Hello,

We equip small electronics assembly shops, where people still run beads of adhesive by hand. We need a desktop Cartesian dispensing robot to take that over, 400 a year.

It needs 400 x 400 x 100 mm of travel, at 800 mm/s level and 320 mm/s up and down. Work and fixture weigh up to 11 kg, the tool up to 6 kg. It must return to a taught point within 0.05 mm. With the heaviest tool, the needle's height may change by at most 0.3 mm across the width. The usual tool is a 30 cc syringe, 25.4 mm across its barrel, and a fresh one must not need new teaching.

Operators load from the front and from their right, so both sides stay open. All that moves, work and plugs aside, must stay within 750 mm of bench width, 800 mm of depth and under a shelf at 900 mm. Two people carry it, so 50 kg at most.

The bench offers 230 V through a C13 lead (IEC 60320), 200 W on average, and air at 6 bar. Our line controllers plug into 37- and 25-pole D-sub sockets (IEC 60807), with sixteen 24 V signals each way. The user's guards must be able to stop it, to category 1 of IEC 60204-1, and a power cut must not drop the tool. The room is dry (IP20), but dripping adhesive must not reach the electrics. These must be serviceable while the robot stands on its bench.

The maker builds small automation machines on general-purpose equipment. Its tumbler takes nothing longer than 300 mm; longer parts are deburred by hand.

Regards

## Design

**One open side, and who carries what**

The two loads pull the layout apart. Eleven kilograms of work must run at 800 mm/s, and six kilograms of tool must hang over it without the needle sinking. If all three axes sat overhead, the work could stand still, but the arm would have to carry a whole second axis. I let the table carry the work fore and aft (X), and the arm carry only the head (Y) with its vertical slide (Z).

A portal on two columns would be stiffer, but its right column would stand where the operator loads. So one column stands at the rear left corner, seen by the operator, and the beam reaches right from it. The column's inner face is at x = 176 and the needle's field ends at 167, so work 400 wide passes with 9 mm to spare. The beam's underside is 199 mm above the fixture.

The price is a moment. I reckon the head with its slide at 5 kg, so 11 kg with the tool. At the far right it hangs 451 mm from the column's middle: 11 x 9.81 x 0.451 = 49 N m. The beam with its drive, about 7 kg at 0.23 m, adds 16 N m. Four M8 tie rods, in two rows 50 mm apart, run from the beam's floor through the column to nuts under the deck. The stretched row sees 65 / 0.05 / 2, about 650 N a rod, which is little for an M8: even one of class 4.6 yields only at 240 x 36.6 = 8,800 N. Dowels at both ends of the column set the position.

The needle also hangs 133 mm in front of the Y rail seat, which twists the beam. An open channel would give way there, so the beam is a closed box behind a 6 mm web, with the rails in a channel in front of it.

**Getting to 800 mm/s**

A ball screw of 20 mm lead would have to turn at 2,400 rpm for X and Y, where a stepper has lost much of its torque. A 20-tooth pulley on a 3 mm pitch belt moves 60 mm a turn and needs only 800 rpm. At 0.4 N m running torque and 9.55 mm pitch radius it pulls 42 N. The table with saddle and fixture plate weighs about 2 kg, so 42 / 13 = 3.2 m/s², friction aside. That reaches full speed in 0.25 s and 100 mm, which leaves half the stroke at speed. Y, with 11 kg, does slightly better.

A 0.72° step is 0.12 mm of belt, too coarse for 0.05 mm, so the five-phase motors are microstepped. Encoders report lost steps. X and Y share motor, belt, idler, rails, stops and sensor. One rail of each pair lies against a milled shoulder. The other is tightened last, as the carriage is run along it, so only one shoulder has to be machined true.

A belt alone would let Z fall. There I use a 12 x 20 ball screw, driven 1:1 by a short belt: 320 mm/s is 960 rpm. At 90% efficiency it gives 0.4 x 2π x 0.9 / 0.02 = 113 N, against 69 N for 7 kg of tool and slide. That weight turns the screw back with 69 x 0.02 / 2π = 0.22 N m; the spring-applied brake on the screw's foot holds 0.75 N m.

X and Y have no brake. In a power cut the loaded table can coast into its end with 0.5 x 13 x 0.8² = 4.2 J. Two urethane pads at each end take that, 2 mm beyond the working limit. I reckon that it squeezes them by 5 mm, and the belt clamp has 8.5 mm to go to its pulley.

**A base that keeps its shape**

At 400 a year a pressure die would be hard to justify, and a welded frame would still need every seat milled. The base is sand-cast in A356 with 7 mm walls and 1° of draft. Deck, catch grooves, rail seat and motor seat are milled after casting. Two ribs by the column reach down to 64 mm above the bench, because the arm's moment enters there.

Column, beam and Z frame are 6063 extrusions, since each has one section along its length; seats and mating faces are milled afterwards. Carriages, table and bearing blocks are milled from 6061. Covers and sheet parts are laser-cut, and bent where needed, which asks for no tools of their own. The rear panel, X cover and beam strip are all over 500 mm long, too long for the tumbler, so their edges are brushed by hand. The front control pod is the one moulding, in ABS.

**Adhesive above, electrics below**

A fixed cover lies over the X rails, and the saddle reaches round its edges, so the gaps face sideways and drips fall past them. The accessory threads in the deck are blind.

On a plain deck a pool could still run under the cover into the rail trough. So a catch groove, 22 mm wide and 3 mm deep, is milled along each side of the trough, under the table's edge. It holds 22 x 3 x 543 = 35,800 mm³, against a full syringe's 30 cc. The grooves leave 4 mm of the deck's 7. At the first cross rib, counted with 100 mm of deck, that takes the section from 447,000 to 358,000 mm⁴, but only on 44 of the base's 584 mm. The base then gives 0.25 x 44 / 584 = 2% more, or 0.002 mm at the needle.

The electrics lie on a tray that is tied to the rear panel, and the two slide out to the rear as a drawer. The leads from base, column and pod have enough slack for 500 mm of travel. Y and Z leads rise inside the column. From the beam's top one 9 mm cable loops freely to the head, between two spiral glands. A drag chain would need a shelf along the beam.

A 24 V, 350 W supply feeds the drives, whose peaks with the I/O come to 10.4 A, or 250 W. The stop button and the guards' socket open a safety relay. Its instant contacts close the brake, vent the syringe and tell the drivers to ramp down, which takes 0.25 s. Delayed contacts cut the drivers after 0.5 s.

**The syringe**

A thumb screw presses the barrel into a V 45 mm long, and the barrel's cone stands on a 16 mm seat. Side position and height therefore come from the holder, not from the operator's hand. A 3/2 valve in the head switches the air.

**Putting it together**

The X axis is built into the base, and the Y axis into the beam on a bench. Column and beam are then dowelled and drawn down by the tie rods. The head is finished separately and hung on its carriage; guard and cover follow. The drawer goes in last, with its harness plugged in while it still lies behind the base. For service the head cover comes off with four side screws and slides up along the loop cable.

**Check against the brief**

- Travel 400 x 400 x 100 mm: met. The field lies 45 mm behind the table's centre, so large work must be mounted to the rear.
- 800 and 320 mm/s with 11 and 6 kg: met by calculation, with friction still to be measured.
- Return within 0.05 mm: to be tested.
- Needle height within 0.3 mm: to be tested. I estimate 0.11 mm from the base. The column, counting only its 4 mm walls, adds 49,000 x 239 / (69,000 x 1.5 million) x 451 = 0.05 mm. Beam and joints come on top.
- Fresh syringe without teaching: the seats provide for it; needles vary, so to be tested.
- Front and right open: met.
- Bench room: met in width, about 630 mm from the head at the right pad to the hanging hose plug at the left one, and in depth, about 685 mm. The loop cable stands about 800 mm high; its shape at both ends of Y is to be tried.
- 50 kg: 42 kg estimated, to be weighed.
- C14 inlet and D-sub sockets: met. Sixteen signals each way: planned for the I/O board, to be tested. Air at 6 bar: regulator and valve take it, at 10 and 8 bar, but the user must add the hose between the regulator's tube and the plug at the head. 200 W average: to be measured.
- Category 1 stop: provided by the circuit, to be tested. Power cut: the brake holds, with 0.75 N m against 0.22, but Z sinks until it has closed. How far must be worked out from its closing time before release, and a faster brake chosen if the needle can strike the work.
- Drips: met only where the robot stands level. A pool on the deck runs into the catch grooves. A full syringe fills one to 2.5 of its 3 mm, so the robot must stand level within 0.9 mm from front to rear, and the groove must be wiped out after a spill. The rubber feet can't be adjusted, so levelling feet must replace them; the model doesn't have these yet. IP20: to be tested.
- Service on the bench: missed as yet. Half a metre must be free behind the robot; otherwise it must be turned round first. Within 800 mm of depth only 115 mm are left, so I ask the buyer whether turning it is acceptable. The drawer must be supported once it is more than half out, or it can tip off the bench onto someone's feet. Before release its runners must be changed to hold it by themselves, up to a stop at 500 mm. How runners of that strength fit between tray and side walls, beside the harness, has to be worked out. The open drawer then hangs on the robot, so it must be tested that a hand leaning on its end does not tip the robot over. The model does not yet have the changed runners.

One more weak spot: at full stroke the needle just reaches the fixture's face, and the lower Z pad lies 2 mm further. An overrun there bends the needle before the pad stops it. This stays open until the holder's cone seat is raised by those 2 mm and the pad's squeeze, which has yet to be worked out.

design.py (build123d, millimetres) builds the pieces and their assembly, and ends with product, the parts list, where each made piece names the folder of its shop programs. Its other words: bodies: what moves as one, the first standing still; joins: how the copies of a body hold; joints: a tree, each at 0 in the pose drawn; stops: copies that meet at the end of a range; couples: gears, screws, belts and cables; cables: drawn only; order: each copy with the way it comes from, and how far; show: about six seconds of the product at work; yearly: how many are made in a year; spec: the ratings, loads, sizes and flows of such a product; drives: what moves each axis; tools: tool points with their payload; unit: two parts of one bought reducer or screw. Part 1 of 4:

FILE: design.py
"""Three-axis desktop Cartesian robot, 400 x 400 x 100, standing with its back toward -y."""
import functools
import math
from collections import namedtuple

from build123d import *


# ---------------------------------------------------------------- holes
PITCH = {2.5: 0.45, 3: 0.5, 4: 0.7, 5: 0.8, 6: 1, 8: 1.25, 25: 1.5}
CLEAR = {2.5: 2.9, 3: 3.4, 4: 4.5, 5: 5.5, 6: 6.6, 8: 9}
COUNTERBORE = {3: 6, 4: 8, 5: 10, 8: 18}
COUNTERSINK = {3: 6.8, 4: 9}  # for ISO 10642 heads
HEADS = {"ISO4762": {3: (5.5, 3), 4: (7, 4), 5: (8.5, 5), 6: (10, 6)}, "ISO7045": {2.5: (5, 2.1), 3: (5.6, 2.4), 4: (8, 3.1)},
         "ISO7380": {3: (5.7, 1.65), 4: (7.6, 2.2)}, "ISO10642": {3: (6.7, 1.85), 4: (9, 2.5)}, "ISO4032": {2.5: (5, 2), 3: (5.5, 2.4), 4: (7, 3.2), 8: (13, 6.8)},
         "ISO7089": {3: (7, 0.5), 5: (10, 1), 8: (16, 1.6)}, "CLINCH": {3: (6.3, 1.5), 4: (7.9, 2)}}  # across, high
CLINCH_HOLE, CLINCH_SHANK = {3: 4.2, 4: 5.4}, 0.9  # self-clinching nuts
PRESS, SLIP = -0.02, 0.02  # a dowel's hole in the piece that keeps it, and in the one that goes over it
UP, DOWN, EAST, WEST, NORTH, SOUTH = (0, 0, 1), (0, 0, -1), (1, 0, 0), (-1, 0, 0), (0, 1, 0), (0, -1, 0)
Holes = namedtuple("Holes", "kind d depth at way blind head sink", defaults=(DOWN, False, 0, 0))  # at: their mouths; way: into the metal


def drilled(d, depth, at, way=DOWN):
    return Holes("drill", d, depth, at, way)


def tapped(m, depth, at, way=DOWN, blind=False):
    return Holes("tap", m, depth, at, way, blind)


def reamed(d, depth, at, way=DOWN, blind=False):
    return Holes("ream", d, depth, at, way, blind)


def counterbored(m, depth, sink, at, way=DOWN):
    return Holes("counterbore", CLEAR[m], depth, at, way, False, COUNTERBORE[m], sink)


def countersunk(m, depth, at, way=DOWN):
    return Holes("countersink", CLEAR[m], depth, at, way, False, COUNTERSINK[m], (COUNTERSINK[m] - HEADS["ISO10642"][m][0]) / 2)


def pilot_of(holes):
    """Diameter and depth of the drill that goes before a tap or reamer."""
    if holes.kind == "tap":
        return round(holes.d - PITCH[holes.d] + 0.001, 1), holes.depth + 2 * PITCH[holes.d]
    return round(holes.d - 0.2, 1), holes.depth + 1


def grid(xs, ys, z=0):
    return [(x, y, z) for x in xs for y in ys]


def row(count, pitch, middle=0):
    return [middle + (k - (count - 1) / 2) * pitch for k in range(count)]


def ring(d, angles, z=0, x=0, y=0):
    return [(x + d / 2 * math.cos(math.radians(a)), y + d / 2 * math.sin(math.radians(a)), z) for a in angles]


def level(points, z):
    return [(x, y, z) for x, y, *_ in points]


def moved(frame, points):
    return [tuple((frame * Pos(*p)).position) for p in points]


def both(v):
    return (-v, v)


# ---------------------------------------------------------------- base
BASE_W, BASE_CORNER, BASE_EDGE = 584, 20, 8
BASE_D = 571
RIM_Z, DECK_Z = 27, 135
DRAFT = 1  # degrees
WALL, RIB, RIB_Z, CAST_FILLET = 7, 6, 113, 4
RIBS_Y, COLUMN_RIB_X, COLUMN_FLOOR_Z = (146, 324, 444), 167, 124
DEEP_RIB_Z = 64  # the first cross rib and the one beside the column carry the beam's moment from wall to wall
REAR_OPENING, FRONT_OPENING, OPENING_Z = 520, 440, 108
FOOT_D, FOOT_H, FOOT_IN, FOOT_SEAT = 38, 25, 19, 7
FEET = grid(both(BASE_W / 2 - FOOT_IN), (FOOT_IN, BASE_D - FOOT_IN))
RUNNER_FIXINGS, SIDE_BOSS_W = grid(both(280), row(3, 140, BASE_D / 2)), 14
DECK_GRID = grid((-262, -180), row(6, 60, 264), DECK_Z)
DECK_THREAD, DECK_BOSS_D, DECK_BOSS_Z = 7, 12, 123  # these holes are blind, so that no spill reaches the electrics
LEAN_SIN, LEAN_COS = math.sin(math.radians(DRAFT)), math.cos(math.radians(DRAFT))
REAR = Location(Plane((0, -RIM_Z * LEAN_SIN / LEAN_COS, 0), EAST, (0, -LEAN_COS, LEAN_SIN)))  # the drafted rear face: x across, y up, z outward
INWARD = (0, LEAN_COS, -LEAN_SIN)  # square into it
FRONT = Location(Plane((0, BASE_D + RIM_Z * LEAN_SIN / LEAN_COS, 0), WEST, (0, LEAN_COS, LEAN_SIN)))  # the drafted front face, likewise

# ---------------------------------------------------------------- belt axis, the same for X and Y: x along the travel, z up from the rail seat
TRAVEL, OVERRUN = 400, 2
X_AXIS = Location(Plane((-33, BASE_D / 2, 121), NORTH, UP))
Y_AXIS = Location(Plane((-10.5, 107, 429), EAST, NORTH))
AXIS_L = 523  # of the trough and of the beam
X_POSE, Y_POSE = -78, 117  # from mid-travel
WEB = 6  # the wall that carries motor and rails
Guide = namedtuple("Guide", "length rail_w rail_h waist pitch holes screw head sink h gap w long steel bolts deep")
MINI = Guide(480, 15, 10, 12.6, 40, 12, 3, 6, 4.5, 16, 4, 32, 58.8, 43.4, 25, 4)  # miniature ball rail 15 with a long block
STANDARD = Guide(200, 15, 15, 11, 60, 4, 4, 7.5, 5.3, 28, 4.3, 34, 61.4, 39.4, 26, 5)  # ball rail 15, ISO 12090
RAIL_OFF, SHOULDER_H = 32, 2.5
SEAT_EDGES = (-48, RAIL_OFF + MINI.rail_w / 2)  # the second is the master rail's shoulder; the other rail is aligned by the carriage
RAIL_FIXINGS = grid(row(MINI.holes, MINI.pitch), both(RAIL_OFF))
MOTOR_S, MOTOR_L, MOTOR_FLANGE, MOTOR_PILOT, MOTOR_SHAFT, MOTOR_REACH, ENCODER_L = 60, 45, 5, 36, 8, 21, 10  # 60 mm stepper frame
MOTOR_FIXINGS = grid(both(25), both(25))
PILOT_BORE = MOTOR_PILOT + 0.1
FLAT = 0.5  # depth of the flat on a shaft
BELT_PITCH, BELT_W, BELT_BACK, BELT_LAND, BELT_TOOTH, TEETH = 3, 9, 0.8, 0.38, 1.15, 20  # HTD 3M
PITCH_R = TEETH * BELT_PITCH / (2 * math.pi)
CENTRES = 154 * BELT_PITCH
PULLEY_FLANGE_D, PULLEY_FLANGE, PULLEY_FACE, HUB_D, HUB_L = 23, 1.2, 10.3, 15, 7.5
PULLEY_W = PULLEY_FACE + 2 * PULLEY_FLANGE
IDLER_Z = 5
BELT_Z = IDLER_Z + PULLEY_W / 2
HUB_Z = IDLER_Z - HUB_L + WEB  # from the motor's flange to its pulley
IDLER_BEARING = (5, 11, 5)  # 685: bore, outside, width
SLIDE_T, SLIDE_W, SLIDE_ENDS, SLIDE_SLOT, SLIDE_SCREWS = 4, 16, (-8, 45), (17, 37), (23, 34)  # from the idler's axis
SLIDE_IN = 6  # so far the idler slides in, to let the belt over its flange
STUD_PRESS, STUD_SEAT, STUD_COLLAR, STUD_FOOT, STUD_LEAD, STUD_TIP, CLIP_D, CLIP_T = 5.04, 4.99, 6.8, 0.2, 0.3, 1.8, 4, 0.7  # groove for a DIN 6799 clip 4
JACK_X, JACK_L, JACK_W, JACK_H, JACK_SCREW = 56.5, 10, 25, 6, 20
JACK_FIXINGS = grid((0,), both(7.5))
CARRIAGE_L, CARRIAGE_T, BLOCK_SEAT = 60, 8, 4.5
# two urethane pads at each end meet the carriage's plate; the loaded table at full speed (4.2 J) squeezes them by 5, and the belt clamp has 8.5 to go to the pulley
BUMPER_W, BUMPER_T, BUMPER_L, BUMPER_OFF, BUMPER_Z = 18, 8, 16, 22, 20.5
END_STOP_X = TRAVEL / 2 + OVERRUN + CARRIAGE_L / 2 + BUMPER_L
END_STOP_T, END_STOP_W, END_STOP_H = 13, 2 * BUMPER_OFF + BUMPER_W, 25.5
END_STOPS = [Rot(0, 0, turn) * Pos(END_STOP_X, 0, 0) for turn in (180, 0)]
END_STOP_FIXINGS, STRIP_FIXINGS = grid((END_STOP_T / 2,), both(12)), grid((END_STOP_T / 2,), both(25))
END_STOP_HOLES = [counterbored(5, END_STOP_H, 6, level(END_STOP_FIXINGS, END_STOP_H)), tapped(3, 8, level(STRIP_FIXINGS, END_STOP_H), blind=True)]
SENSOR_AT, SENSOR_EAR, SENSOR_LEAD_AT = (244, -33.5, 0), 3, (254, -41, 0)
SENSOR_FIXINGS = grid((0,), both(10))
MOTOR_AT, IDLER_AT = Pos(CENTRES / 2, 0, 0), Pos(-CENTRES / 2, 0, 0)
JACK_AT = IDLER_AT * Pos(JACK_X, 0, 0)
AXIS_M3 = RAIL_FIXINGS + moved(JACK_AT, JACK_FIXINGS) + moved(Pos(*SENSOR_AT), SENSOR_FIXINGS)
AXIS_M4 = moved(MOTOR_AT, MOTOR_FIXINGS) + moved(IDLER_AT, grid(SLIDE_SCREWS, (0,)))
AXIS_M5 = [at for stop in END_STOPS for at in moved(stop, END_STOP_FIXINGS)]
RELIEF_W, RELIEF_H, DATUM_H = 25, 4, 2
DATUM_EDGES = (RELIEF_W / 2, RAIL_OFF - MINI.w / 2)  # a lip under the carriage, which lies against the master rail's block
CLAMP_SEAT, CLAMP_SEAT_R, CLAMP_SEAT_H = (both(12.5), (-15.5, 8.5)), 3.5, 5.5
CLAMP_TEETH, CLAMP_EDGES, CLAMP_Z, CLAMP_DEEP, CLAMP_JAW, CLAMP_POCKET = 6, (-10.25, 5), 6.7, 9.3, -9.25, (-8.9, 1.8)  # screwed home, the plate squeezes the belt by 15%
CLAMP_L, CLAMP_H, CLAMP_PLATE_T = CLAMP_TEETH * BELT_PITCH, MINI.h + CLAMP_SEAT_H - CLAMP_Z, 2.5
CLAMP_FIXINGS, CLAMP_SCREWS = grid(both(5), (1.5,)), grid(both(5.5), (CLAMP_H - 3,))
ON_CLAMP = Location(Plane((0, CLAMP_EDGES[0], 0), EAST, SOUTH))  # the clamp plate
CLAMP_HOLES = [drilled(CLAMP_POCKET[1], CLAMP_DEEP, grid(row(CLAMP_TEETH, BELT_PITCH), CLAMP_POCKET[:1]), UP)._replace(blind=True),
               tapped(3, 9, level(CLAMP_FIXINGS, CLAMP_H), blind=True), tapped(3, 7, moved(ON_CLAMP, CLAMP_SCREWS), NORTH, True)]
CLAMP_PLATE_HOLES = [drilled(CLEAR[3], CLAMP_PLATE_T, level(CLAMP_SCREWS, CLAMP_PLATE_T))]
FLAG_T, FLAG_FOOT, FLAG_L, FLAG_DROP, FLAG_HOLES = 1, 15.5, 17, 5, (-12, -5.5)
BLOCK_FIXINGS = [(x, y + rail) for rail in both(RAIL_OFF) for x, y, _ in grid(both(MINI.bolts / 2), both(MINI.bolts / 2))]
CARRIAGE_HOLES = [countersunk(3, CARRIAGE_T - CLAMP_SEAT_H, level(CLAMP_FIXINGS, CARRIAGE_T)),
                  tapped(3, 6, [(CARRIAGE_L / 2, SENSOR_AT[1] + y, CARRIAGE_T / 2) for y in FLAG_HOLES], WEST, True)]
SLIDE_HOLES = [reamed(IDLER_BEARING[0], SLIDE_T, [(0, 0, SLIDE_T)])]
JACK_HOLES = [countersunk(3, JACK_H, level(JACK_FIXINGS, JACK_H)), tapped(3, JACK_L, [(JACK_L / 2, 0, JACK_H / 2)], WEST)]

# ---------------------------------------------------------------- X axis and table
X_MID, _, X_SEAT_Z = X_AXIS.position
TROUGH_W, TROUGH_ENDS, TROUGH_R, MOTOR_RECESS = 108, both(AXIS_L / 2), 8.5, 66
CATCH_X, CATCH_Y, CATCH_DEEP = (68, 90), (14, 557), 3  # a groove on each side of the trough, the first from its middle; each holds a full syringe's 30 cc
COVER_W, COVER_Y, COVER_TOP, COVER_LIP, COVER_T = 141, (10, 561), 157, 10.5, 2
POST_L, POST_W, POST_H, POST_SCREW = COVER_W - 4 * COVER_T, 12, COVER_TOP - COVER_T - DECK_Z, 8  # the last from its outer face
POSTS_Y = (COVER_Y[0] + 1 + POST_SCREW, COVER_Y[1] - 1 - POST_SCREW)
POST_FIXINGS = both(63.5)
POST_HOLES = [drilled(CLEAR[3], POST_H, grid(POST_FIXINGS, (0,), POST_H))]
COVER_HOLES = [drilled(CLEAR[3], COVER_T, grid(POST_FIXINGS, [y - COVER_Y[0] for y in POSTS_Y]))]
TABLE_W, TABLE_L, TABLE_T, TABLE_Z, TABLE_PITCH = 172, 170, 8, 159, 40
TABLE_GROOVE, TABLE_GROOVE_W = 2, 10  # under the table, where it passes over the cover's screws
SADDLE_H, SADDLE_GAP = TABLE_Z - X_SEAT_Z - MINI.h, COVER_W + 2
TABLE_FIXINGS, TABLE_DOWELS = grid(both(20), both(76)), grid((0,), both(76))
TABLE_GRID = grid(row(5, TABLE_PITCH), row(3, TABLE_PITCH))
SADDLE_HOLES = [counterbored(3, CARRIAGE_T, CARRIAGE_T - BLOCK_SEAT, level(BLOCK_FIXINGS, CARRIAGE_T)), *CARRIAGE_HOLES,
                tapped(4, 10, level(TABLE_FIXINGS, SADDLE_H), blind=True), reamed(4 + PRESS, 6, level(TABLE_DOWELS, SADDLE_H), blind=True)]
TABLE_HOLES = [counterbored(4, TABLE_T, 4.5, level(TABLE_FIXINGS, TABLE_T)), reamed(4 + SLIP, TABLE_T, level(TABLE_DOWELS, TABLE_T)),
               tapped(4, TABLE_T, level(TABLE_GRID, TABLE_T)), tapped(3, TABLE_T, grid(row(5, TABLE_PITCH), both(82.5), TABLE_T))]
FIXTURE_W, FIXTURE_L, FIXTURE_T = 160, 250, 8
STOP_W, STOP_T, STOP_LEG, STOP_SCREW = 16, 6, 20, 11
FIXTURE_HOLES = [countersunk(4, FIXTURE_T, level(TABLE_GRID + grid(row(3, 20, -35), both(61)), FIXTURE_T)),
                 drilled(CLEAR[5], FIXTURE_T, [(STOP_SCREW - FIXTURE_L / 2, 0, FIXTURE_T)])]
STOP_HOLES = [tapped(5, STOP_T, [(STOP_SCREW, 0, 0)])]

# ---------------------------------------------------------------- column and beam
COLUMN_X, COLUMN_Y, COLUMN_W, COLUMN_D, COLUMN_R = 218, 90, 84, 96, 10
BEAM_H, BEAM_ENDS, BEAM_BACK, BEAM_FRONT = 110, both(AXIS_L / 2), -65, 29  # in the Y axis's frame, whose y points down
BEAM_X, BEAM_SEAT_Y, BEAM_Z = Y_AXIS.position
COLUMN_H = BEAM_Z - BEAM_H / 2 - DECK_Z
COLUMN_AT = Pos(COLUMN_X, COLUMN_Y, DECK_Z)
SLOT_PITCH, SLOT_MOUTH, SLOT_LIP, SLOT_W, SLOT_DEEP = 50, 4.2, 2, 7.3, 6.5  # T-slot for ISO 4032 M4 nuts
COLUMN_WALL, TIE_BOSS, DOWEL_BOSS = 4, 17, 14
TIES, COLUMN_DOWELS, CABLE_WAY, CABLE_WAY_D = grid(both(25), (-33, 5)), grid((0,), both(39)), (-25, -14, 0), 18
COLUMN_HOLES = [reamed(6 + PRESS, 8, level(COLUMN_DOWELS, COLUMN_H), blind=True), reamed(6 + SLIP, 7, COLUMN_DOWELS, UP, True)]
BEAM_TOP, BEAM_BOTTOM, BEAM_REAR, BEAM_LIP, MOTOR_WINDOW = 8, 12, 7, 5, (193, 66)  # walls, and the window's start and height
CAP_REAR, CAP_FRONT = (36, 3), (17, 2)  # length and thickness of the cap's tabs
CAP_RELIEF = 0.4  # their rebates are so much longer, so that a cap seats on the beam's end alone
CAP_HORN, CAP_WAIST, CAP_R, CAP_SCREW = 11, 3.5, 7, (18, 35)
STRIP_W, STRIP_T = 76, BEAM_FRONT - CAP_FRONT[1] - END_STOP_H  # it lies on the stop blocks, under the caps' tabs
HATCH_L, HATCH_H, HATCH_T, HATCH_IN = 80, 108, 1.5, 5
HATCH_FIXINGS = grid((HATCH_IN - HATCH_L, -HATCH_IN), both(50))
BEAM_GLAND_Y, BEAM_CLIP_HOLE = 59.5, (58.5, -40, BEAM_BACK)  # however the gland's hexagons stop, the head passes them by 2.7
ON_BEAM = Y_AXIS.inverse() * COLUMN_AT * Pos(0, 0, COLUMN_H)
BEAM_HOLES = [tapped(3, WEB, AXIS_M3), tapped(4, WEB, AXIS_M4), tapped(5, WEB, AXIS_M5), drilled(6, WEB, [SENSOR_LEAD_AT]),
              tapped(8, BEAM_BOTTOM, moved(ON_BEAM, TIES), SOUTH), drilled(CABLE_WAY_D, BEAM_BOTTOM, moved(ON_BEAM, [CABLE_WAY]), SOUTH),
              reamed(6 + SLIP, BEAM_LIP, moved(ON_BEAM, COLUMN_DOWELS[:1]), SOUTH, True), reamed(6 + SLIP, BEAM_LIP, moved(ON_BEAM, COLUMN_DOWELS[1:]), SOUTH),
              tapped(25, BEAM_TOP + 3, [(COLUMN_X - BEAM_X, -BEAM_H / 2, BEAM_GLAND_Y - BEAM_SEAT_Y)], NORTH, True),
              tapped(3, 10, [(BEAM_ENDS[1] + x, y, BEAM_BACK) for x, y, _ in HATCH_FIXINGS], UP, True), tapped(4, BEAM_REAR, [BEAM_CLIP_HOLE], UP),
              tapped(3, BEAM_REAR - CAP_REAR[1], [(BEAM_ENDS[0] + CAP_SCREW[0], CAP_SCREW[1], BEAM_BACK + CAP_REAR[1])], UP)]
CAP_STRIP_HOLES = drilled(CLEAR[3], CAP_FRONT[1], moved(Pos(END_STOP_X - BEAM_ENDS[1], 0, BEAM_FRONT), STRIP_FIXINGS))
END_CAP_HOLES = [countersunk(3, CAP_REAR[1], [(-CAP_SCREW[0], -CAP_SCREW[1], BEAM_BACK)], UP), CAP_STRIP_HOLES]
MOTOR_CAP_HOLES = [drilled(CLEAR[3], CAP_REAR[1], level(HATCH_FIXINGS[2:], BEAM_BACK), UP), CAP_STRIP_HOLES]

# ---------------------------------------------------------------- head: x from its middle, y from the back of the Z frame, z from the bench
HEAD_OFF, FRAME_Y = -22.5, 143  # the first from the Y carriage
HEAD = Pos(BEAM_X + Y_POSE + HEAD_OFF, FRAME_Y, 0)
HEAD_W, HEAD_TOP, HEAD_BACK, HEAD_SIDE, HEAD_BOW, HEAD_T = 118, 678, -64, 54, 10, 1
HEAD_NOTCH = (-4, 486)  # where the cover steps over the beam
HEAD_SKIRT = (381, 388, 20, 30)  # lower edge at the back and in front, and the slope between
HEAD_R = ((HEAD_W / 2) ** 2 + HEAD_BOW ** 2) / (2 * HEAD_BOW)
HEAD_GAP = 0.2  # between folded edges
VENTS, VENT_PITCH, VENT_W, VENT_L, VENT_Z = 14, 4.2, 2, 56, 620
HEAD_GLAND, GLAND_ROOM, HOSE_PORT, HOSE_PORT_D = (-36, -22), 40, (-42, 652), 12.2
HEAD_SCREWS = [(14.5, z) for z in (495, 405)]  # in each side
ARM_GAP, ARM_SPAN, ARM_H = STRIP_W + 2, 98, FRAME_Y - BEAM_SEAT_Y - MINI.h
ARM_FIXINGS, ARM_DOWELS = grid((-5, 24), both(44)), grid((-24,), both(44))
Y_CARRIAGE_HOLES = [counterbored(3, top, top - BLOCK_SEAT, [(x, y, top) for x, y in BLOCK_FIXINGS if (abs(y) > ARM_GAP / 2) == (top == ARM_H)]) for top in (CARRIAGE_T, ARM_H)]
Y_CARRIAGE_HOLES += [*CARRIAGE_HOLES, tapped(4, 11, level(ARM_FIXINGS, ARM_H), blind=True), reamed(4 + PRESS, 6, level(ARM_DOWELS, ARM_H), blind=True)]
# Z axis
Z_TRAVEL, LEAD = 100, 20
FRAME_PLAY, FRAME_STOCK, FRAME_LEAD_IN = 0.3, 0.5, 2  # the extrusion's sides are milled, and leave this play on each side for the cover's folds and powder
FRAME_W, FRAME_T, FRAME_LEG, FRAME_D, FRAME_Z = HEAD_W - 2 * (HEAD_T + FRAME_PLAY), 11, 5.5, 21, (379, 600)
Z_RAIL_X, Z_RAIL_Z, Z_SEAT, Z_SEAT_W, Z_BLOCK_Z = -16, 486, 10, 15.5, 526
SCREW_X, SCREW_Y, SCREW_D = 30, 35, 12
Z_CENTRES = 24 * BELT_PITCH
Z_MOTOR_X = 2
Z_MOTOR_Y = SCREW_Y - math.sqrt(Z_CENTRES ** 2 - (SCREW_X - Z_MOTOR_X) ** 2)
Z_BELT_ANGLE = math.degrees(math.acos((SCREW_X - Z_MOTOR_X) / Z_CENTRES))
Z_SLIDE_W, Z_SLIDE_T, Z_SLIDE_Y, Z_SLIDE_Z = 40, 12, Z_SEAT + STANDARD.h, (384, 560)
Z_SLIDE_MID = Z_SLIDE_Y + Z_SLIDE_T / 2
Z_SLIDE_FIXINGS, TOOL_FIXINGS, TOOL_DOWELS = (grid(row(2, apart, Z_RAIL_X), (Z_SLIDE_MID,)) for apart in (20, 15, 32))
Z_FLAG_X, Z_FLAG_FIXINGS, Z_SENSOR_Z = Z_RAIL_X - Z_SLIDE_W / 2, (Z_BLOCK_Z - 24, Z_BLOCK_Z), 593
Z_FLAG_OUTLINE = [(39, 497), (49, 497), (49, 570), (32, 596), (20, 596), (20, 580), (39, 552)]
Z_BUMPER_Y = FRAME_T + 0.3 + BUMPER_T / 2  # the nut bracket meets one pad on the brake block, and one under the bearing block
Z_SENSOR = Location(Plane((Z_FLAG_X - FLAG_T / 2, FRAME_T, Z_SENSOR_Z), UP, NORTH))
Z_GUIDE = Location(Plane((Z_RAIL_X, Z_SEAT, Z_RAIL_Z), UP, NORTH))
Z_RAIL_FIXINGS = moved(Z_GUIDE, grid(row(STANDARD.holes, STANDARD.pitch), (0,)))
NUT_D, NUT_SEAT, NUT_L, NUT_FLANGE, NUT_FLANGE_D, NUT_FLATS = 24, 24.05, 36, 10, 40, 30
NUT_FIXINGS = ring(32, (45, 135, 225, 315))
BRACKET_T = 10
NUT_BRACKET_OUTLINE = [(-35, 38.5, 2), (9, 38.5, 4.5), (9, 12, 4), (51, 12, 4), (51, 53, 8), (9, 53, 1), (6, 50, 4.5), (-35, 50, 2)]
NUT_BRACKET_HOLES = [drilled(CLEAR[4], BRACKET_T, Z_SLIDE_FIXINGS, UP), tapped(4, BRACKET_T, moved(Pos(SCREW_X, SCREW_Y, 0), NUT_FIXINGS), UP)]
TOP_BEARING, FOOT_BEARING = (10, 26, 8), (6, 19, 6)  # 7000 and 626: bore, outside, width
BEARING_GRIP, JOURNAL_GRIP = 0.014, 0.006  # interference of an outer ring (N7) and of an inner ring (k5)
TOP_T, TOP_BORE, LOCK_NUT_H = 20, 21, 7
TOP_Z = FRAME_Z[1] + TOP_T
NIP = 0.4  # the bearings stand proud of their seat, so that the cap clamps even the narrowest pair
CAP_Z = TOP_Z + NIP
TOP_OUTLINE = [(-32, 0, 2), (51, 0, 2), (51, 55, 12), (9, 55, 12), (9, 19, 6.5), (-32, 19, 2)]
TOP_FIXINGS, TOP_DOWELS, PLATE_FIXINGS = grid((-14, 18, 44), (FRAME_T / 2,)), grid((2, 31), (FRAME_T / 2,)), grid((-20, 4), (13,))
BEARING_CAP_D, BEARING_CAP_T, BEARING_CAP_FIXINGS = 44, 3, ring(34, (30, 150, 270))
TOP_HOLES = [counterbored(4, TOP_T, 4.5, level(TOP_FIXINGS, TOP_T)), reamed(4 + SLIP, TOP_T, level(TOP_DOWELS, TOP_T)),
             tapped(4, 10, level(PLATE_FIXINGS, TOP_T), blind=True), tapped(3, 8, moved(Pos(SCREW_X, SCREW_Y, TOP_T), BEARING_CAP_FIXINGS), blind=True)]
PLATE_T, PLATE_TONGUE, PLATE_SLOT = 4, (12, 21), 3
MOTOR_PLATE_HOLES = [tapped(4, PLATE_T, moved(Pos(Z_MOTOR_X, Z_MOTOR_Y, PLATE_T), MOTOR_FIXINGS))]
Z_BELT_Z = TOP_Z + HUB_Z + HUB_L + PULLEY_W / 2
FOOT_Z, FOOT_BORE, FOOT_BEARING_SEAT = (428, 442), 15, (FOOT_BEARING[1] + 0.01, FOOT_BEARING[2] + 1)  # H7 and too deep, so that the outer ring floats
FOOT_T = FOOT_Z[1] - FOOT_Z[0]
FOOT_OUTLINE = [(8, FRAME_T, 1), (51, FRAME_T, 1), (51, 53, 5), (8, 53, 5)]
FOOT_FIXINGS = row(2, 24, SCREW_X)
BRAKE_D, BRAKE_L, BRAKE_FLANGE, BRAKE_FIXINGS = 47, 27, 2, ring(40, (30, 150, 270))
FOOT_HOLES = [tapped(3, FOOT_T, moved(Pos(SCREW_X, SCREW_Y, FOOT_T), BRAKE_FIXINGS)), tapped(4, 11, grid(FOOT_FIXINGS, (FRAME_T,), FOOT_T / 2), NORTH, True)]
GLAND_BRACKET_T, GLAND_BRACKET_X, GLAND_BRACKET_Z, GLAND_BRACKET_LEG, GLAND_BRACKET_REACH = 2, (-57, -15), (548, 650, 674), 24, -43
GLAND_BRACKET_FIXINGS = [(-45, 0, 556), (-45, 0, 578)]
GUARD_T, GUARD_Z, GUARD_PLAY, GUARD_TAB_TOP, GUARD_TABS = 2, HEAD_SKIRT[1], 1, 400.5, ((-50, -26), (34, 50))
GUARD_CORNER, GUARD_NOTCH = 29, 26  # how far it stays clear of the frame's legs and the air tube, and of the rail
GUARD_FIXINGS = grid(both(42), (FRAME_T,), 396)
GUARD_HOLES = [drilled(CLEAR[3], GUARD_T, moved(Pos(0, GUARD_T, 0), GUARD_FIXINGS), SOUTH)]
VALVE_AT, VALVE_FIXINGS = Location(Plane((44, 0, 560), UP, SOUTH)), grid((2, 16), (0,))  # on the frame's back
ON_FRAME = HEAD.inverse() * Y_AXIS * Pos(Y_POSE, 0, MINI.h + ARM_H)
FRAME_HOLES = [counterbored(4, FRAME_T, 4.5, moved(Pos(0, FRAME_T, 0) * ON_FRAME, ARM_FIXINGS), SOUTH),
               counterbored(4, FRAME_T, 4.5, grid(FOOT_FIXINGS, (0,), FOOT_Z[0] + FOOT_T / 2), NORTH),
               reamed(4 + SLIP, 5, moved(ON_FRAME, ARM_DOWELS), NORTH, True), tapped(4, FRAME_T, GLAND_BRACKET_FIXINGS, NORTH),
               tapped(4, Z_SEAT, Z_RAIL_FIXINGS, SOUTH), tapped(3, FRAME_T, moved(Z_SENSOR, SENSOR_FIXINGS) + GUARD_FIXINGS, SOUTH),
               tapped(4, 11, level(TOP_FIXINGS, FRAME_Z[1]), blind=True), reamed(4 + PRESS, 6, level(TOP_DOWELS, FRAME_Z[1]), blind=True),
               tapped(3, FRAME_T, moved(VALVE_AT, VALVE_FIXINGS), NORTH),
               tapped(4, FRAME_LEG, [(-FRAME_W / 2, *at) for at in HEAD_SCREWS], EAST), tapped(4, FRAME_LEG, [(FRAME_W / 2, *at) for at in HEAD_SCREWS], WEST)]
Z_SLIDE_HOLES = [counterbored(4, Z_SLIDE_T, 4.5, [(x, Z_SLIDE_Y + Z_SLIDE_T, z) for x in row(2, STANDARD.bolts, Z_RAIL_X) for z in row(2, STANDARD.bolts, Z_BLOCK_Z)], SOUTH),
                 tapped(5, 13, level(TOOL_FIXINGS, Z_SLIDE_Z[0]), UP, True), reamed(3 + PRESS, 6, level(TOOL_DOWELS, Z_SLIDE_Z[0]), UP, True),
                 tapped(4, 11, level(Z_SLIDE_FIXINGS, Z_SLIDE_Z[1]), blind=True), tapped(3, 6, [(Z_FLAG_X, Z_SLIDE_MID, z) for z in Z_FLAG_FIXINGS], EAST, True)]
TOOL_W, TOOL_Y, TOOL_T, TOOL_ROW = 87, (28, 67), 10, 59
SYRINGE_Y, SYRINGE_D, SYRINGE_L, LUER_D, SYRINGE_CONE = 97, 25.4, 118, 9, (8, 16)  # 30 cc barrel
NEEDLE_L, NEEDLE_Z = 43, TABLE_Z + TABLE_T + FIXTURE_T + Z_TRAVEL  # a 1 inch tip, which reaches down to the fixture's face
# the holder hangs from the tool plate, with z from there; its thumb screw presses the barrel into a V, and the barrel's cone stands in the hole in its floor
HOLDER_W, HOLDER_FOOT_W, HOLDER_T, HOLDER_Y, HOLDER_FLOOR = 40, 56, 12, (52, 68, 76, 121), 4  # y: back, end of the foot's wings, back of the body, front
HOLDER_FIXINGS, HOLDER_DOWELS = grid(both(14), (TOOL_ROW,)), grid(both(24), (TOOL_ROW,))
VEE, VEE_R, CONE_SEAT_D, THUMB_Z, THUMB_L = SYRINGE_D + 1, 6.5, 16, -20, 16
VEE_Y = SYRINGE_Y + (VEE - SYRINGE_D) / math.sqrt(2)
CONE_SEAT_H = SYRINGE_CONE[0] + (SYRINGE_CONE[1] - SYRINGE_CONE[0]) * (CONE_SEAT_D - LUER_D) / (SYRINGE_D - LUER_D)
VEE_DEEP = Z_SLIDE_Z[0] - TOOL_T - NEEDLE_Z - NEEDLE_L - CONE_SEAT_H
HOLDER_H = VEE_DEEP + HOLDER_FLOOR
TOOL_HOLES = [counterbored(5, TOOL_T, 5.5, TOOL_FIXINGS, UP), tapped(4, TOOL_T, HOLDER_FIXINGS + grid(both(34), (TOOL_ROW,)), UP), reamed(3 + SLIP, TOOL_T, TOOL_DOWELS + HOLDER_DOWELS, UP)]
HOLDER_HOLES = [counterbored(4, HOLDER_T, 4.5, level(HOLDER_FIXINGS, -HOLDER_T), UP), reamed(3 + PRESS, 6, HOLDER_DOWELS, blind=True),
                drilled(CONE_SEAT_D, HOLDER_FLOOR, [(0, SYRINGE_Y, -VEE_DEEP)]), tapped(4, 8, [(0, HOLDER_Y[3], THUMB_Z)], SOUTH)]
GLAND_THREAD, GLAND_AF, GLAND_CORNERS, GLAND_H, LOOP_D = 25, 30, 33.6, 104, 9  # M25 x 1.5

# ---------------------------------------------------------------- air set
AIR_T, AIR_PLATE_X, AIR_PLATE_Z, AIR_SCREW_Z = 2.5, (-34, 62), (352.5, 374), 360  # x from the column's middle
AIR_SHELF_Z, AIR_SHELF_L, AIR_SHELF_W, AIR_X, AIR_OUT, AIR_NECK = 349, 62, (60, 52), 0, 34, 28
AIR_PORT_Z, AIR_BODY = -34, 40
COLUMN_BACK = Pos(COLUMN_X, COLUMN_Y - COLUMN_D / 2, 0)
AIR_AT = COLUMN_BACK * Pos(AIR_X, -AIR_OUT, AIR_SHELF_Z - AIR_T)

# ---------------------------------------------------------------- rear panel, on the rear face
TRAY_W, TRAY_Z, TRAY_T = 496, 11, 2
PANEL_W, PANEL_TOP, PANEL_STEP, PANEL_T = 548, 121, 26, 1.5
PANEL_FIXINGS = grid((*both(267), *both(89)), (116,)) + grid(both(267), (39,))
WINDOW_AT, WINDOW, WINDOW_R = (-144.5, 53.5), (185, 66), 18
MAINS_PLATE, MAINS_FIXINGS = (197, 79), grid(row(2, WINDOW[0], WINDOW_AT[0]), row(2, 68, WINDOW_AT[1]))
INLET_AT, INLET_CUT, INLET_FIXINGS = (-194, 48), (20, 27.5), grid((0,), both(20))  # IEC 60320 C14
ROCKER_AT, ROCKER_CUT = (-225, 46), (16, 25)
EARTH_AT, SCREEN_AT, SPARE_HOLE = (-165, 30), (172, 20), (9, 39)
INTERLOCK_AT, INTERLOCK_S, INTERLOCK_D, INTERLOCK_FIXINGS = (-28, 28.5), 28, 20, grid(both(10.5), both(10.5))
DSUB = {9: 25, 25: 47.04, 37: 63.5}  # IEC 60807: pins, and the distance between the lock screws
DSUB_CUT, LOCK_SCREW_HOLE = (5.2, 11.2), 3.2  # the opening: shorter than that distance by, and height
REAR_SOCKETS = [(37, 25, 28.5), (25, 93, 28.5), (9, 141, 28.5), (9, 141, 53)]
FAN_AT, FAN_S, FAN_T, FAN_FIXINGS = (75, 71), 60, 25, [(-25, -25, 0), (25, 25, 0)]
GRILLE_PITCH, GRILLE_W, GRILLE_SHORT, GRILLE_LONG = 4.6, 2.2, 19, 32
GRILLE_RISE = (0, 0, 17.5, *[22] * 6, 17.5, 0, 0)  # column by column: one long slot, or two short ones so far above and below the middle


def lock_screws(sockets, z):
    return [(x + side, y, z) for pins, x, y in sockets for side in both(DSUB[pins] / 2)]


PANEL_HOLES = [drilled(LOCK_SCREW_HOLE, PANEL_T, lock_screws(REAR_SOCKETS, PANEL_T)), drilled(3, PANEL_T, level(MAINS_FIXINGS[:2], PANEL_T))]  # the last for two flush studs
MAINS_HOLES = [drilled(CLINCH_HOLE[3], PANEL_T, level(MAINS_FIXINGS[2:], PANEL_T) + moved(Pos(*INLET_AT, PANEL_T), INLET_FIXINGS))]

# ---------------------------------------------------------------- front pod, on the front face
POD_D, POD_TOP, POD_BROW, POD_WALL, POD_R, POD_EDGE = 58, 125, 97, 3, 14, 5
POD_FIXINGS, WELL_D = grid(both(231), (40, 80)), 9.5
POD_RIBS, POD_RIB, POD_RIB_H, POD_RIB_END = (-205, -163, -40, 50, 120, 208), 2, 7, 8  # the first two stiffen the slope beside the stop button
POD_SOCKETS = [(9, -135, 68), (25, -124, 42)]
SLOPE = Location(Plane((0, (POD_TOP + POD_BROW) / 2, POD_D / 2), EAST, (0, POD_D, POD_TOP - POD_BROW)))  # the pod's sloping top
STOP_BUTTON_AT, START_AT, KEYS, LAMPS = (-185, 0), (190, 0), grid((-72,), both(11)), grid((145,), both(11))
STOP_BUTTON_D, START_D, KEY_D, LAMP_D, PANEL_PLAY = 22, 19, 12, 8, 0.3  # their threads, and how much larger each hole is
DISPLAY_AT, DISPLAY_WINDOW, WINDOW_CORNER, DISPLAY_FIXINGS, DISPLAY_GAP = (-112, 0), (30, 22), 2, grid(both(21), (0,)), 12
DISPLAY_PLATE, DISPLAY_PLATE_X, DISPLAY_T = (82, 48), -100, 2

# ---------------------------------------------------------------- tray and electrics
FLOOR = Pos(0, 0, TRAY_Z + TRAY_T)
TRAY_Y, TRAY_LIP = (7, BASE_D - WALL - 1), 9  # tray and rear panel are one drawer, whose lips slide on two runners under the base's rim
TRAY_TABS, TRAY_TAB_W, TRAY_TAB_TOP = ((MAINS_FIXINGS[0], PANEL_T), (SCREEN_AT, 0)), 12, 26  # each tab's hole, and how far behind the rear panel it lies
RUNNER_X = (TRAY_W / 2 + 2.5, BASE_W / 2 - 1)
HARNESS_X, HARNESS_Y, HARNESS_Z, HARNESS_PITCH = (262, 212), (45, 308, 410), 36, 5.5  # the harness's bight: its two legs; its rear, the tie on the tray, and its front
TRAY_VENTS, TRAY_VENT = grid(row(24, 10, 110), (535,)), (4, 40)
DRIVE_SUPPLY_AT, DRIVE_SUPPLY, DRIVE_SUPPLY_FIXINGS = Pos(-175, 290, 0) * Rot(0, 0, -90), (215, 115, 30), grid(both(75), both(25))
LOGIC_SUPPLY_AT, LOGIC_SUPPLY, LOGIC_SUPPLY_FIXINGS = Pos(-65, 221, 0) * Rot(0, 0, -90), (78, 51, 28), grid(both(27.5), (0,))
FILTER_AT, FILTER_FIXINGS = Pos(-150, 100, 0), grid(both(37), (0,))
FUSES_AT = (Pos(-225, 95, 0), Pos(-65, 290, 0) * Rot(0, 0, -90))  # mains, and 24 V ahead of the safety relay
TRAY_EARTHS, BASE_EARTH_AT = grid((-92,), (55, 75)), (-160, 0, 0)  # the last in the X axis's frame
RELAY_AT, RELAY_FIXINGS = Pos(-45, 395, 0), grid((0,), both(67))
BOARD_T, BOARD_CORNER, STANDOFF_H, STANDOFF_D = 1.6, 2, 10, 4.2
BOARD, BOARD_FIXINGS = (160, 100), grid(row(3, 75), both(45))
IO_AT, CONTROLLER_AT = Pos(95, 115, TRAY_Z + STANDOFF_H), Pos(95, 245, TRAY_Z + STANDOFF_H)
DRIVER, DRIVER_FIXINGS, DRIVERS_Y = (120, 60), grid(both(18), both(25)), row(3, 64)
PAD_T, PAD_GAP = 0.6, HEADS["ISO7089"][3][1]  # the boards stand on washers, which limit the squeeze of their thermal pads
PANEL_BOARD = (52, 30)
SINK_AT, SINK_L, SINK_W, SINK_H, SINK_TOP, SINK_FIN, SINK_FINS, SINK_FOOT = Pos(115, 410, 0), 192, 51, 25, 6, 3, 5, (76, 3)
SINK_FIXINGS = grid(both(32), both(85))
SINK_HOLES = [drilled(CLEAR[4], SINK_FOOT[1], level(SINK_FIXINGS, SINK_FOOT[1])), tapped(3, SINK_TOP, [(x, y + at, SINK_H) for at in DRIVERS_Y for x, y, _ in DRIVER_FIXINGS])]
# plugs on the boards, from each board's middle
CONTROLLER_PLUGS = {"supply": (-71, 22), "safety": (-71, 0), "panel": (-71, -23), "x drive": (-57, 41), "y drive": (-37, 41), "z drive": (-17, 41), "x feedback": (17, 41), "y feedback": (37, 41),
                    "z feedback": (57, 41), "com1": (71, 22), "pendant": (71, 0), "io": (-35, -41), "com2": (22, -41), "com3": (42, -41)}
IO_PLUGS = {"supply": (-71, 24), "controller": (-35, 41), "valve": (35, 41), "fan": (55, 41), "system": (-38, -39), "user": (38, -39)}
DRIVER_PLUGS = {"supply": (-52, 15), "control": (-52, -10), "motor": (52, 0)}
PANEL_PLUGS = {"controller": (0, -11), "keys": (0, 11)}
STANDOFFS = level(moved(IO_AT, BOARD_FIXINGS) + moved(CONTROLLER_AT, BOARD_FIXINGS), TRAY_Z)
RUNNER_HOLES = [drilled(CLEAR[6], TRAY_T, level(FEET[2:], RIM_Z - TRAY_T), UP), drilled(CLEAR[4], TRAY_T, level(RUNNER_FIXINGS[3:], RIM_Z - TRAY_T), UP)]
TRAY_CUT_HOLES = [drilled(CLEAR[4], TRAY_T, level(moved(DRIVE_SUPPLY_AT, DRIVE_SUPPLY_FIXINGS), TRAY_Z), UP), drilled(CLEAR[3], TRAY_T, level(moved(LOGIC_SUPPLY_AT, LOGIC_SUPPLY_FIXINGS), TRAY_Z), UP)]
TRAY_HOLES = [drilled(CLINCH_HOLE[4], TRAY_T, moved(FLOOR, moved(FILTER_AT, FILTER_FIXINGS) + moved(RELAY_AT, RELAY_FIXINGS) + moved(SINK_AT, SINK_FIXINGS) + TRAY_EARTHS)),
              drilled(CLINCH_HOLE[3], TRAY_T, [tuple((FLOOR * at).position) for at in FUSES_AT]), drilled(STANDOFF_D, TRAY_T, level(STANDOFFS, TRAY_Z + TRAY_T)),
              *[drilled(CLEAR[m], TRAY_T, moved(REAR, level([at], -behind)), INWARD) for m, (at, behind) in zip((3, 4), TRAY_TABS)]]
OVER_RIB = [at for at in moved(X_AXIS, AXIS_M3) if abs(at[1] - RIBS_Y[0]) < RIB]  # two of the rails' holes end in the deep rib
BASE_HOLES = [tapped(3, X_SEAT_Z - RIB_Z, [at for at in moved(X_AXIS, AXIS_M3) if at not in OVER_RIB]), tapped(4, X_SEAT_Z - RIB_Z, moved(X_AXIS, AXIS_M4 + [BASE_EARTH_AT])),
              tapped(5, X_SEAT_Z - RIB_Z, moved(X_AXIS, AXIS_M5)), drilled(6, X_SEAT_Z - RIB_Z, moved(X_AXIS, [SENSOR_LEAD_AT])),
              counterbored(8, DECK_Z - COLUMN_FLOOR_Z, 1, level(moved(COLUMN_AT, TIES), COLUMN_FLOOR_Z), UP), reamed(6 + PRESS, 6, moved(COLUMN_AT, COLUMN_DOWELS), blind=True),
              drilled(CABLE_WAY_D, DECK_Z - COLUMN_FLOOR_Z, moved(COLUMN_AT, [CABLE_WAY])),
              tapped(4, DECK_THREAD, DECK_GRID, blind=True), tapped(3, 12, grid([X_MID + x for x in POST_FIXINGS], POSTS_Y, DECK_Z)), tapped(3, X_SEAT_Z - RIB_Z, OVER_RIB, blind=True),
              tapped(6, 13, level(FEET, RIM_Z), UP, True), tapped(4, 10, level(RUNNER_FIXINGS, RIM_Z), UP, True),
              tapped(4, 10, moved(REAR, PANEL_FIXINGS), INWARD, True), tapped(4, 10, moved(FRONT, POD_FIXINGS), (0, -LEAN_COS, -LEAN_SIN), True)]


# ================================================================ features
HANGING = (Align.CENTER, Align.CENTER, Align.MAX)
STANDING = (Align.CENTER, Align.CENTER, Align.MIN)
CUT = Mode.SUBTRACT


def block(xs, ys, zs, mode=Mode.ADD):
    with Locations((sum(xs) / 2, sum(ys) / 2, sum(zs) / 2)):
        Box(abs(xs[1] - xs[0]), abs(ys[1] - ys[0]), abs(zs[1] - zs[0]), mode=mode)


def rod(d, low, high, at=((0, 0),), mode=Mode.ADD):
    with Locations(*level(at, low)):
        Cylinder(d / 2, high - low, align=STANDING, mode=mode)


def hexagon(flats, low, high, mode=Mode.ADD):
    with BuildSketch(Plane.XY.offset(low)) as sketch:
        RegularPolygon(flats / 2, 6, major_radius=False)
    extrude(sketch.sketch, amount=high - low, mode=mode)


def patch(xs, ys, r=0, mode=Mode.ADD):
    with Locations((sum(xs) / 2, sum(ys) / 2)):
        if r:
            RectangleRounded(abs(xs[1] - xs[0]), abs(ys[1] - ys[0]), r, mode=mode)
        else:
            Rectangle(abs(xs[1] - xs[0]), abs(ys[1] - ys[0]), mode=mode)


def spots(d, at, mode=CUT):
    with Locations(*level(at, 0)):
        Circle(d / 2, mode=mode)


def outline(corners):
    """A sketch through corners (x, y), or (x, y, radius) where they are rounded."""
    points = [c[:2] for c in corners]
    anticlockwise = sum(a[0] * b[1] - a[1] * b[0] for a, b in zip(points, points[1:] + points[:1])) > 0
    with BuildSketch() as sketch:
        Polygon(*(points if anticlockwise else points[::-1]), align=None)
        for x, y, r in (c for c in corners if len(c) > 2 and c[2]):
            fillet(sketch.vertices().sort_by_distance((x, y, 0))[0], r)
    return sketch.sketch


def mouths(holes, lift=0):
    """A place at each hole, with z pointing out of it."""
    return [Location(Plane(p, z_dir=-Vector(holes.way))) * Pos(0, 0, lift) for p in holes.at]


def cut_holes(*patterns):
    for holes in patterns:
        with Locations(*mouths(holes)):
            Cylinder(holes.d / 2, holes.depth, align=HANGING, mode=CUT)
            if holes.blind and holes.kind in ("tap", "ream"):
                Cylinder(pilot_of(holes)[0] / 2, pilot_of(holes)[1], align=HANGING, mode=CUT)
            if holes.kind == "counterbore":
                Cylinder(holes.head / 2, holes.sink, align=HANGING, mode=CUT)
            if holes.kind == "countersink":
                Cone(holes.d / 2, holes.head / 2, (holes.head - holes.d) / 2, align=HANGING, mode=CUT)


LEAD_IN = 0.5


def cut_seat(d, depth, place):
    """A bearing or pilot bore with its lead-in, down from place."""
    with Locations(place):
        Cylinder(d / 2, depth, align=HANGING, mode=CUT)
        Cone(d / 2, d / 2 + LEAD_IN, LEAD_IN, align=HANGING, mode=CUT)


def drafted(xs, ys, r, start, end, edge=0, draft=DRAFT):
    """A rounded block that narrows from z = start to z = end, where its edge may be rounded."""
    with BuildPart() as lump:
        with BuildSketch(Plane.XY.offset(start)):
            patch(xs, ys, r)
        extrude(amount=end - start, taper=draft)
        if edge:
            fillet(lump.edges().group_by(Axis.Z)[-1 if end > start else 0], edge)
    return lump.part


def folded(corners, t):
    """The section of a bent sheet: its outer line through corners, each bent with an inner radius of t, and the metal to the left of it."""
    ways = [(Vector(*b) - Vector(*a)).normalized() for a, b in zip(corners, corners[1:])]
    lefts = [Vector(-w.Y, w.X) * t for w in ways]
    near, far = [corners[0]], [tuple(Vector(*corners[0]) + lefts[0])[:2]]
    for k, corner in enumerate(corners[1:-1]):
        turns_left = ways[k].cross(ways[k + 1]).Z > 0
        mitre = (lefts[k] + lefts[k + 1]) / (1 + ways[k].dot(ways[k + 1]))
        near.append((*corner, 2 * t if turns_left else t))
        far.append((*tuple(Vector(*corner) + mitre)[:2], t if turns_left else 2 * t))
    return outline([*near, corners[-1], tuple(Vector(*corners[-1]) + lefts[-1])[:2], *far[::-1]])


EDGE_BREAK, SCREW_HOLE_RIM = 0.2, 25  # on outlines and openings; shorter rims lie under screw heads


def brushed(sheet, t, in_seam=lambda edge: False):
    """A sheet that is too long or too thin for the tumbler, with its free cut edges broken: they are brushed at the bench, which is no step of the machines."""
    with BuildPart() as piece:
        add(sheet)
        cut = piece.faces().filter_by(lambda face: 2 * face.area < t * face.outer_wire().length)
        rims = (piece.faces() - cut).wires().filter_by(lambda wire: wire.length > SCREW_HOLE_RIM)
        chamfer([edge for edge in rims.edges() if edge in cut.edges() and not in_seam(edge)], EDGE_BREAK)
    return piece.part


# ================================================================ base
def trough_span(grow=0):
    return row(2, TROUGH_W + 2 * grow, X_MID), (X_AXIS.position.Y + TROUGH_ENDS[0] - grow, X_AXIS.position.Y + TROUGH_ENDS[1] + grow)


def trough_seat_span():
    return (X_MID - SEAT_EDGES[1], X_MID - SEAT_EDGES[0]), trough_span()[1]


def base_outside():
    return drafted(both(BASE_W / 2), (0, BASE_D), BASE_CORNER, RIM_Z, DECK_Z, BASE_EDGE)


def base_openings(beyond=20):
    """The openings behind the rear panel and the pod."""
    lean = (OPENING_Z - RIM_Z) * math.tan(math.radians(2 * DRAFT))
    with BuildPart() as openings:
        for width, ys in ((REAR_OPENING, (-beyond, 20)), (FRONT_OPENING, (BASE_D - 20, BASE_D + beyond))):
            opening = outline([(-width / 2, RIM_Z), (width / 2, RIM_Z), (width / 2 - lean, OPENING_Z, 8), (lean - width / 2, OPENING_Z, 8)])
            extrude(Plane.XZ.offset(-ys[1]) * opening, amount=ys[1] - ys[0])
    return openings.part

@functools.cache
def base_room():
    """The hollow between the base's walls, ribs and bosses."""
    ceiling, beyond = DECK_Z - WALL, BASE_W / 2 + 10
    (left, right), (rear, front) = trough_span(RIB)
    deep, lean = RIBS_Y[0], (RIB_Z - DEEP_RIB_Z) * math.tan(math.radians(DRAFT))
    halls = [((-beyond, COLUMN_RIB_X - RIB / 2), (-10, deep - RIB / 2)), ((COLUMN_RIB_X + RIB / 2, beyond), (-10, deep - RIB / 2)), (both(beyond), (deep + RIB / 2, BASE_D + 10))]
    ribs = [RIB / 2 + lean * (y == deep) for y in RIBS_Y]  # half their thickness, at the foot of the low ones
    bays = list(zip((-10, *(y + half for y, half in zip(RIBS_Y, ribs))), (*(y - half for y, half in zip(RIBS_Y, ribs)), BASE_D + 10)))
    cells = [((-beyond, left), ys, ceiling) for ys in bays] + [((right, beyond), ys, ceiling) for ys in bays[1:]]
    cells += [((right, COLUMN_RIB_X - ribs[0]), bays[0], ceiling), ((COLUMN_RIB_X + ribs[0], beyond), bays[0], COLUMN_FLOOR_Z)]
    cells += [((left - 20, right + 20), (-10, rear), ceiling), ((left - 20, right + 20), (front, BASE_D + 10), ceiling)]
    with BuildPart() as room:
        block(both(beyond), (-10, BASE_D + 10), (RIM_Z, DEEP_RIB_Z))
        for xs, ys in halls:
            add(drafted(xs, ys, 8 + lean, DEEP_RIB_Z, RIB_Z))
        for xs, ys, top in cells:
            add(drafted(xs, ys, 8, RIB_Z, top, CAST_FILLET, 2 * DRAFT))
        add(drafted(both(BASE_W / 2 - WALL), (WALL, BASE_D - WALL), BASE_CORNER - WALL, RIM_Z, ceiling, CAST_FILLET), mode=Mode.INTERSECT)
        for x, y, _ in FEET:  # corner bosses
            inward_x, inward_y = -math.copysign(1, x), math.copysign(1, BASE_D / 2 - y)
            add(drafted((x + 9 * inward_x, x - 30 * inward_x), (y + 9 * inward_y, y - 30 * inward_y), 9, DECK_Z, RIM_Z - 1), mode=CUT)
        for x, y, _ in RUNNER_FIXINGS:  # side bosses
            add(drafted((x - math.copysign(8, x), x + math.copysign(30, x)), row(2, SIDE_BOSS_W, y), SIDE_BOSS_W / 2 - 1, DECK_Z, RIM_Z - 1), mode=CUT)
        with Locations(*level(DECK_GRID, DECK_BOSS_Z)):  # bosses under the deck's holes
            Cone(DECK_BOSS_D / 2, DECK_BOSS_D / 2 + 2, ceiling - DECK_BOSS_Z, align=STANDING, mode=CUT)
    return room.part


def make_base():
    with BuildPart() as base:
        add(base_outside())
        add(base_room(), mode=CUT)
        add(base_openings(), mode=CUT)
        with BuildSketch(Plane.XY.offset(X_SEAT_Z + SHOULDER_H)):  # trough of the X axis
            patch(*trough_span(), TROUGH_R)
        extrude(amount=DECK_Z, mode=CUT)
        with BuildSketch(Plane.XY.offset(DECK_Z - CATCH_DEEP)):  # catch grooves beside the trough
            for side in both(1):
                patch([X_MID + side * x for x in CATCH_X], CATCH_Y, TROUGH_R)
        extrude(amount=DECK_Z, mode=CUT)
        with BuildSketch(Plane.XY.offset(X_SEAT_Z)):  # rail seat, between its shoulders
            patch(*trough_seat_span(), TROUGH_R)
        extrude(amount=SHOULDER_H, mode=CUT)
        with BuildSketch(Plane(X_AXIS * MOTOR_AT * Pos(0, 0, -WEB))):  # seat of the X motor
            RectangleRounded(MOTOR_RECESS, MOTOR_RECESS, TROUGH_R)
        extrude(amount=-WEB, mode=CUT)
        cut_seat(PILOT_BORE, WEB, X_AXIS * MOTOR_AT * Pos(0, 0, -WEB) * Rot(180, 0, 0))
        cut_holes(*BASE_HOLES)
    return base.part


def tab_corners(behind):
    """A tray tab's outer line, as (y, z): down the slant of the rear panel, and along the floor."""
    return [*[((z - RIM_Z) * LEAN_SIN / LEAN_COS + behind / LEAN_COS, z) for z in (TRAY_TAB_TOP, TRAY_Z)], (TRAY_Y[0], TRAY_Z)]


def make_tray():
    wall, lip = TRAY_W / 2, TRAY_W / 2 + TRAY_LIP
    with BuildPart() as tray:
        section = folded([(-lip, RIM_Z), (-wall, RIM_Z), (-wall, TRAY_Z), (wall, TRAY_Z), (wall, RIM_Z), (lip, RIM_Z)], TRAY_T)
        extrude(Plane.XZ.offset(-TRAY_Y[0]) * section, amount=TRAY_Y[0] - TRAY_Y[1])
        for at, behind in TRAY_TABS:
            extrude(Plane.YZ.offset(at[0]) * folded(tab_corners(behind), TRAY_T), amount=TRAY_TAB_W / 2, both=True)
        with BuildSketch():
            with Locations(*TRAY_VENTS):
                SlotOverall(TRAY_VENT[1], TRAY_VENT[0], rotation=90)
        extrude(amount=RIM_Z, mode=CUT)
        cut_holes(*TRAY_CUT_HOLES, *TRAY_HOLES)
    return tray.part


def make_tray_runner(as_cut=False):
    (inner, outer), rear, front = RUNNER_X, 1, BASE_D - 1
    with BuildPart() as runner:
        strip = outline([(inner, rear, 5), (outer, rear, BASE_CORNER - 1), (outer, front, BASE_CORNER - 1), (inner, front, 5)])
        extrude(Plane.XY.offset(RIM_Z) * strip, amount=-TRAY_T)
        cut_holes(*RUNNER_HOLES)
    return runner.part if as_cut else brushed(runner.part, TRAY_T)


def cut_socket_openings(sockets):
    for pins, x, y in sockets:
        patch(row(2, DSUB[pins] - DSUB_CUT[0], x), row(2, DSUB_CUT[1], y), 1.5, CUT)


def make_rear_panel(as_cut=False):
    half, low = PANEL_W / 2, TRAY_W / 2
    with BuildPart() as panel:
        with BuildSketch():
            add(outline([(-low, TRAY_Z, 1), (low, TRAY_Z, 1), (low, PANEL_STEP, 1), (half, PANEL_STEP, 2), (half, PANEL_TOP, 2), (-half, PANEL_TOP, 2), (-half, PANEL_STEP, 2), (-low, PANEL_STEP, 1)]))
            with Locations(WINDOW_AT):
                RectangleRounded(*WINDOW, WINDOW_R, mode=CUT)
            for x, up in zip(row(len(GRILLE_RISE), GRILLE_PITCH, FAN_AT[0]), GRILLE_RISE):  # fan grille: a ring of upright slots
                with Locations(*grid((x,), row(2 if up else 1, 2 * up, FAN_AT[1]))):
                    SlotOverall(GRILLE_SHORT if up else GRILLE_LONG, GRILLE_W, rotation=90, mode=CUT)
            cut_socket_openings(REAR_SOCKETS)
            spots(INTERLOCK_D + 0.5, [INTERLOCK_AT])
            spots(CLEAR[4], PANEL_FIXINGS + moved(Pos(*FAN_AT), FAN_FIXINGS) + [SCREEN_AT, SPARE_HOLE])
            spots(CLEAR[3], MAINS_FIXINGS[2:])
            spots(CLEAR[2.5], moved(Pos(*INTERLOCK_AT), INTERLOCK_FIXINGS))
        extrude(amount=PANEL_T)
        cut_holes(*PANEL_HOLES)
    return panel.part if as_cut else brushed(panel.part, PANEL_T)


def make_mains_plate():
    with BuildPart() as plate:
        with BuildSketch():
            with Locations(WINDOW_AT):
                RectangleRounded(*MAINS_PLATE, 3)
            with Locations(INLET_AT):
                RectangleRounded(*INLET_CUT, 2, mode=CUT)
            with Locations(ROCKER_AT):
                RectangleRounded(*ROCKER_CUT, 0.5, mode=CUT)
            spots(CLEAR[4], [EARTH_AT])
            spots(CLEAR[3], MAINS_FIXINGS[:2])
        extrude(amount=PANEL_T)
        cut_holes(*MAINS_HOLES)
    return plate.part


def pod_body(wall):
    """The pod's outside, or with a wall the room in it."""
    lean, depth, half = POD_D * math.tan(math.radians(DRAFT)), POD_D - wall, TRAY_W / 2 - wall
    fall = (POD_TOP - POD_BROW) / POD_D
    top = POD_TOP - wall * math.hypot(1, fall)
    with BuildPart() as body:
        extrude(Plane.XZ * outline([(-half, 0), (half, 0), (half - lean, depth, POD_R - wall), (lean - half, depth, POD_R - wall)]), amount=-POD_TOP)
        side = outline([(TRAY_Z + wall, 0), (top, 0), (top - fall * POD_D, POD_D), (TRAY_Z + wall + lean, POD_D)])
        extrude(Plane.YZ * side, amount=TRAY_W, both=True, mode=Mode.INTERSECT)
        bottom, *_, slope = body.faces().sort_by(Axis.Y)
        fillet([edge for face in (bottom, slope) for edge in face.edges() if edge.center().Z > 1], POD_EDGE - wall)  # the wall stays even round these edges
    return body.part


def pod_wells(wall):
    """The four screw wells, or with a wall the bosses round them."""
    with BuildPart() as wells:
        floor = 0 if wall else POD_WALL
        with Locations(*level(POD_FIXINGS, floor)):
            Cone(WELL_D / 2 + wall, WELL_D / 2 + wall + POD_D * math.tan(math.radians(DRAFT)), POD_D, align=STANDING)
    return wells.part


def pod_ribs():
    """Low ribs across the front wall, which run out along the bottom and the slope."""
    fall, front = (POD_TOP - POD_BROW) / POD_D, POD_D - POD_WALL
    crest, low, top = front - POD_RIB_H, TRAY_Z + POD_WALL, POD_TOP - POD_WALL * math.hypot(1, fall)
    hollow = outline([(0, -1), (POD_TOP, -1), (top - fall * POD_RIB_END, POD_RIB_END), (top - fall * crest - POD_RIB_H, crest, 5), (low + POD_RIB_H, crest, 5), (low, POD_RIB_END)])
    with BuildPart() as ribs:
        for x in POD_RIBS:
            add(drafted(row(2, POD_RIB, x), (0, POD_TOP), 0, front, 0, draft=DRAFT / 2))
        extrude(Plane.YZ * hollow, amount=TRAY_W, both=True, mode=CUT)
    return ribs.part
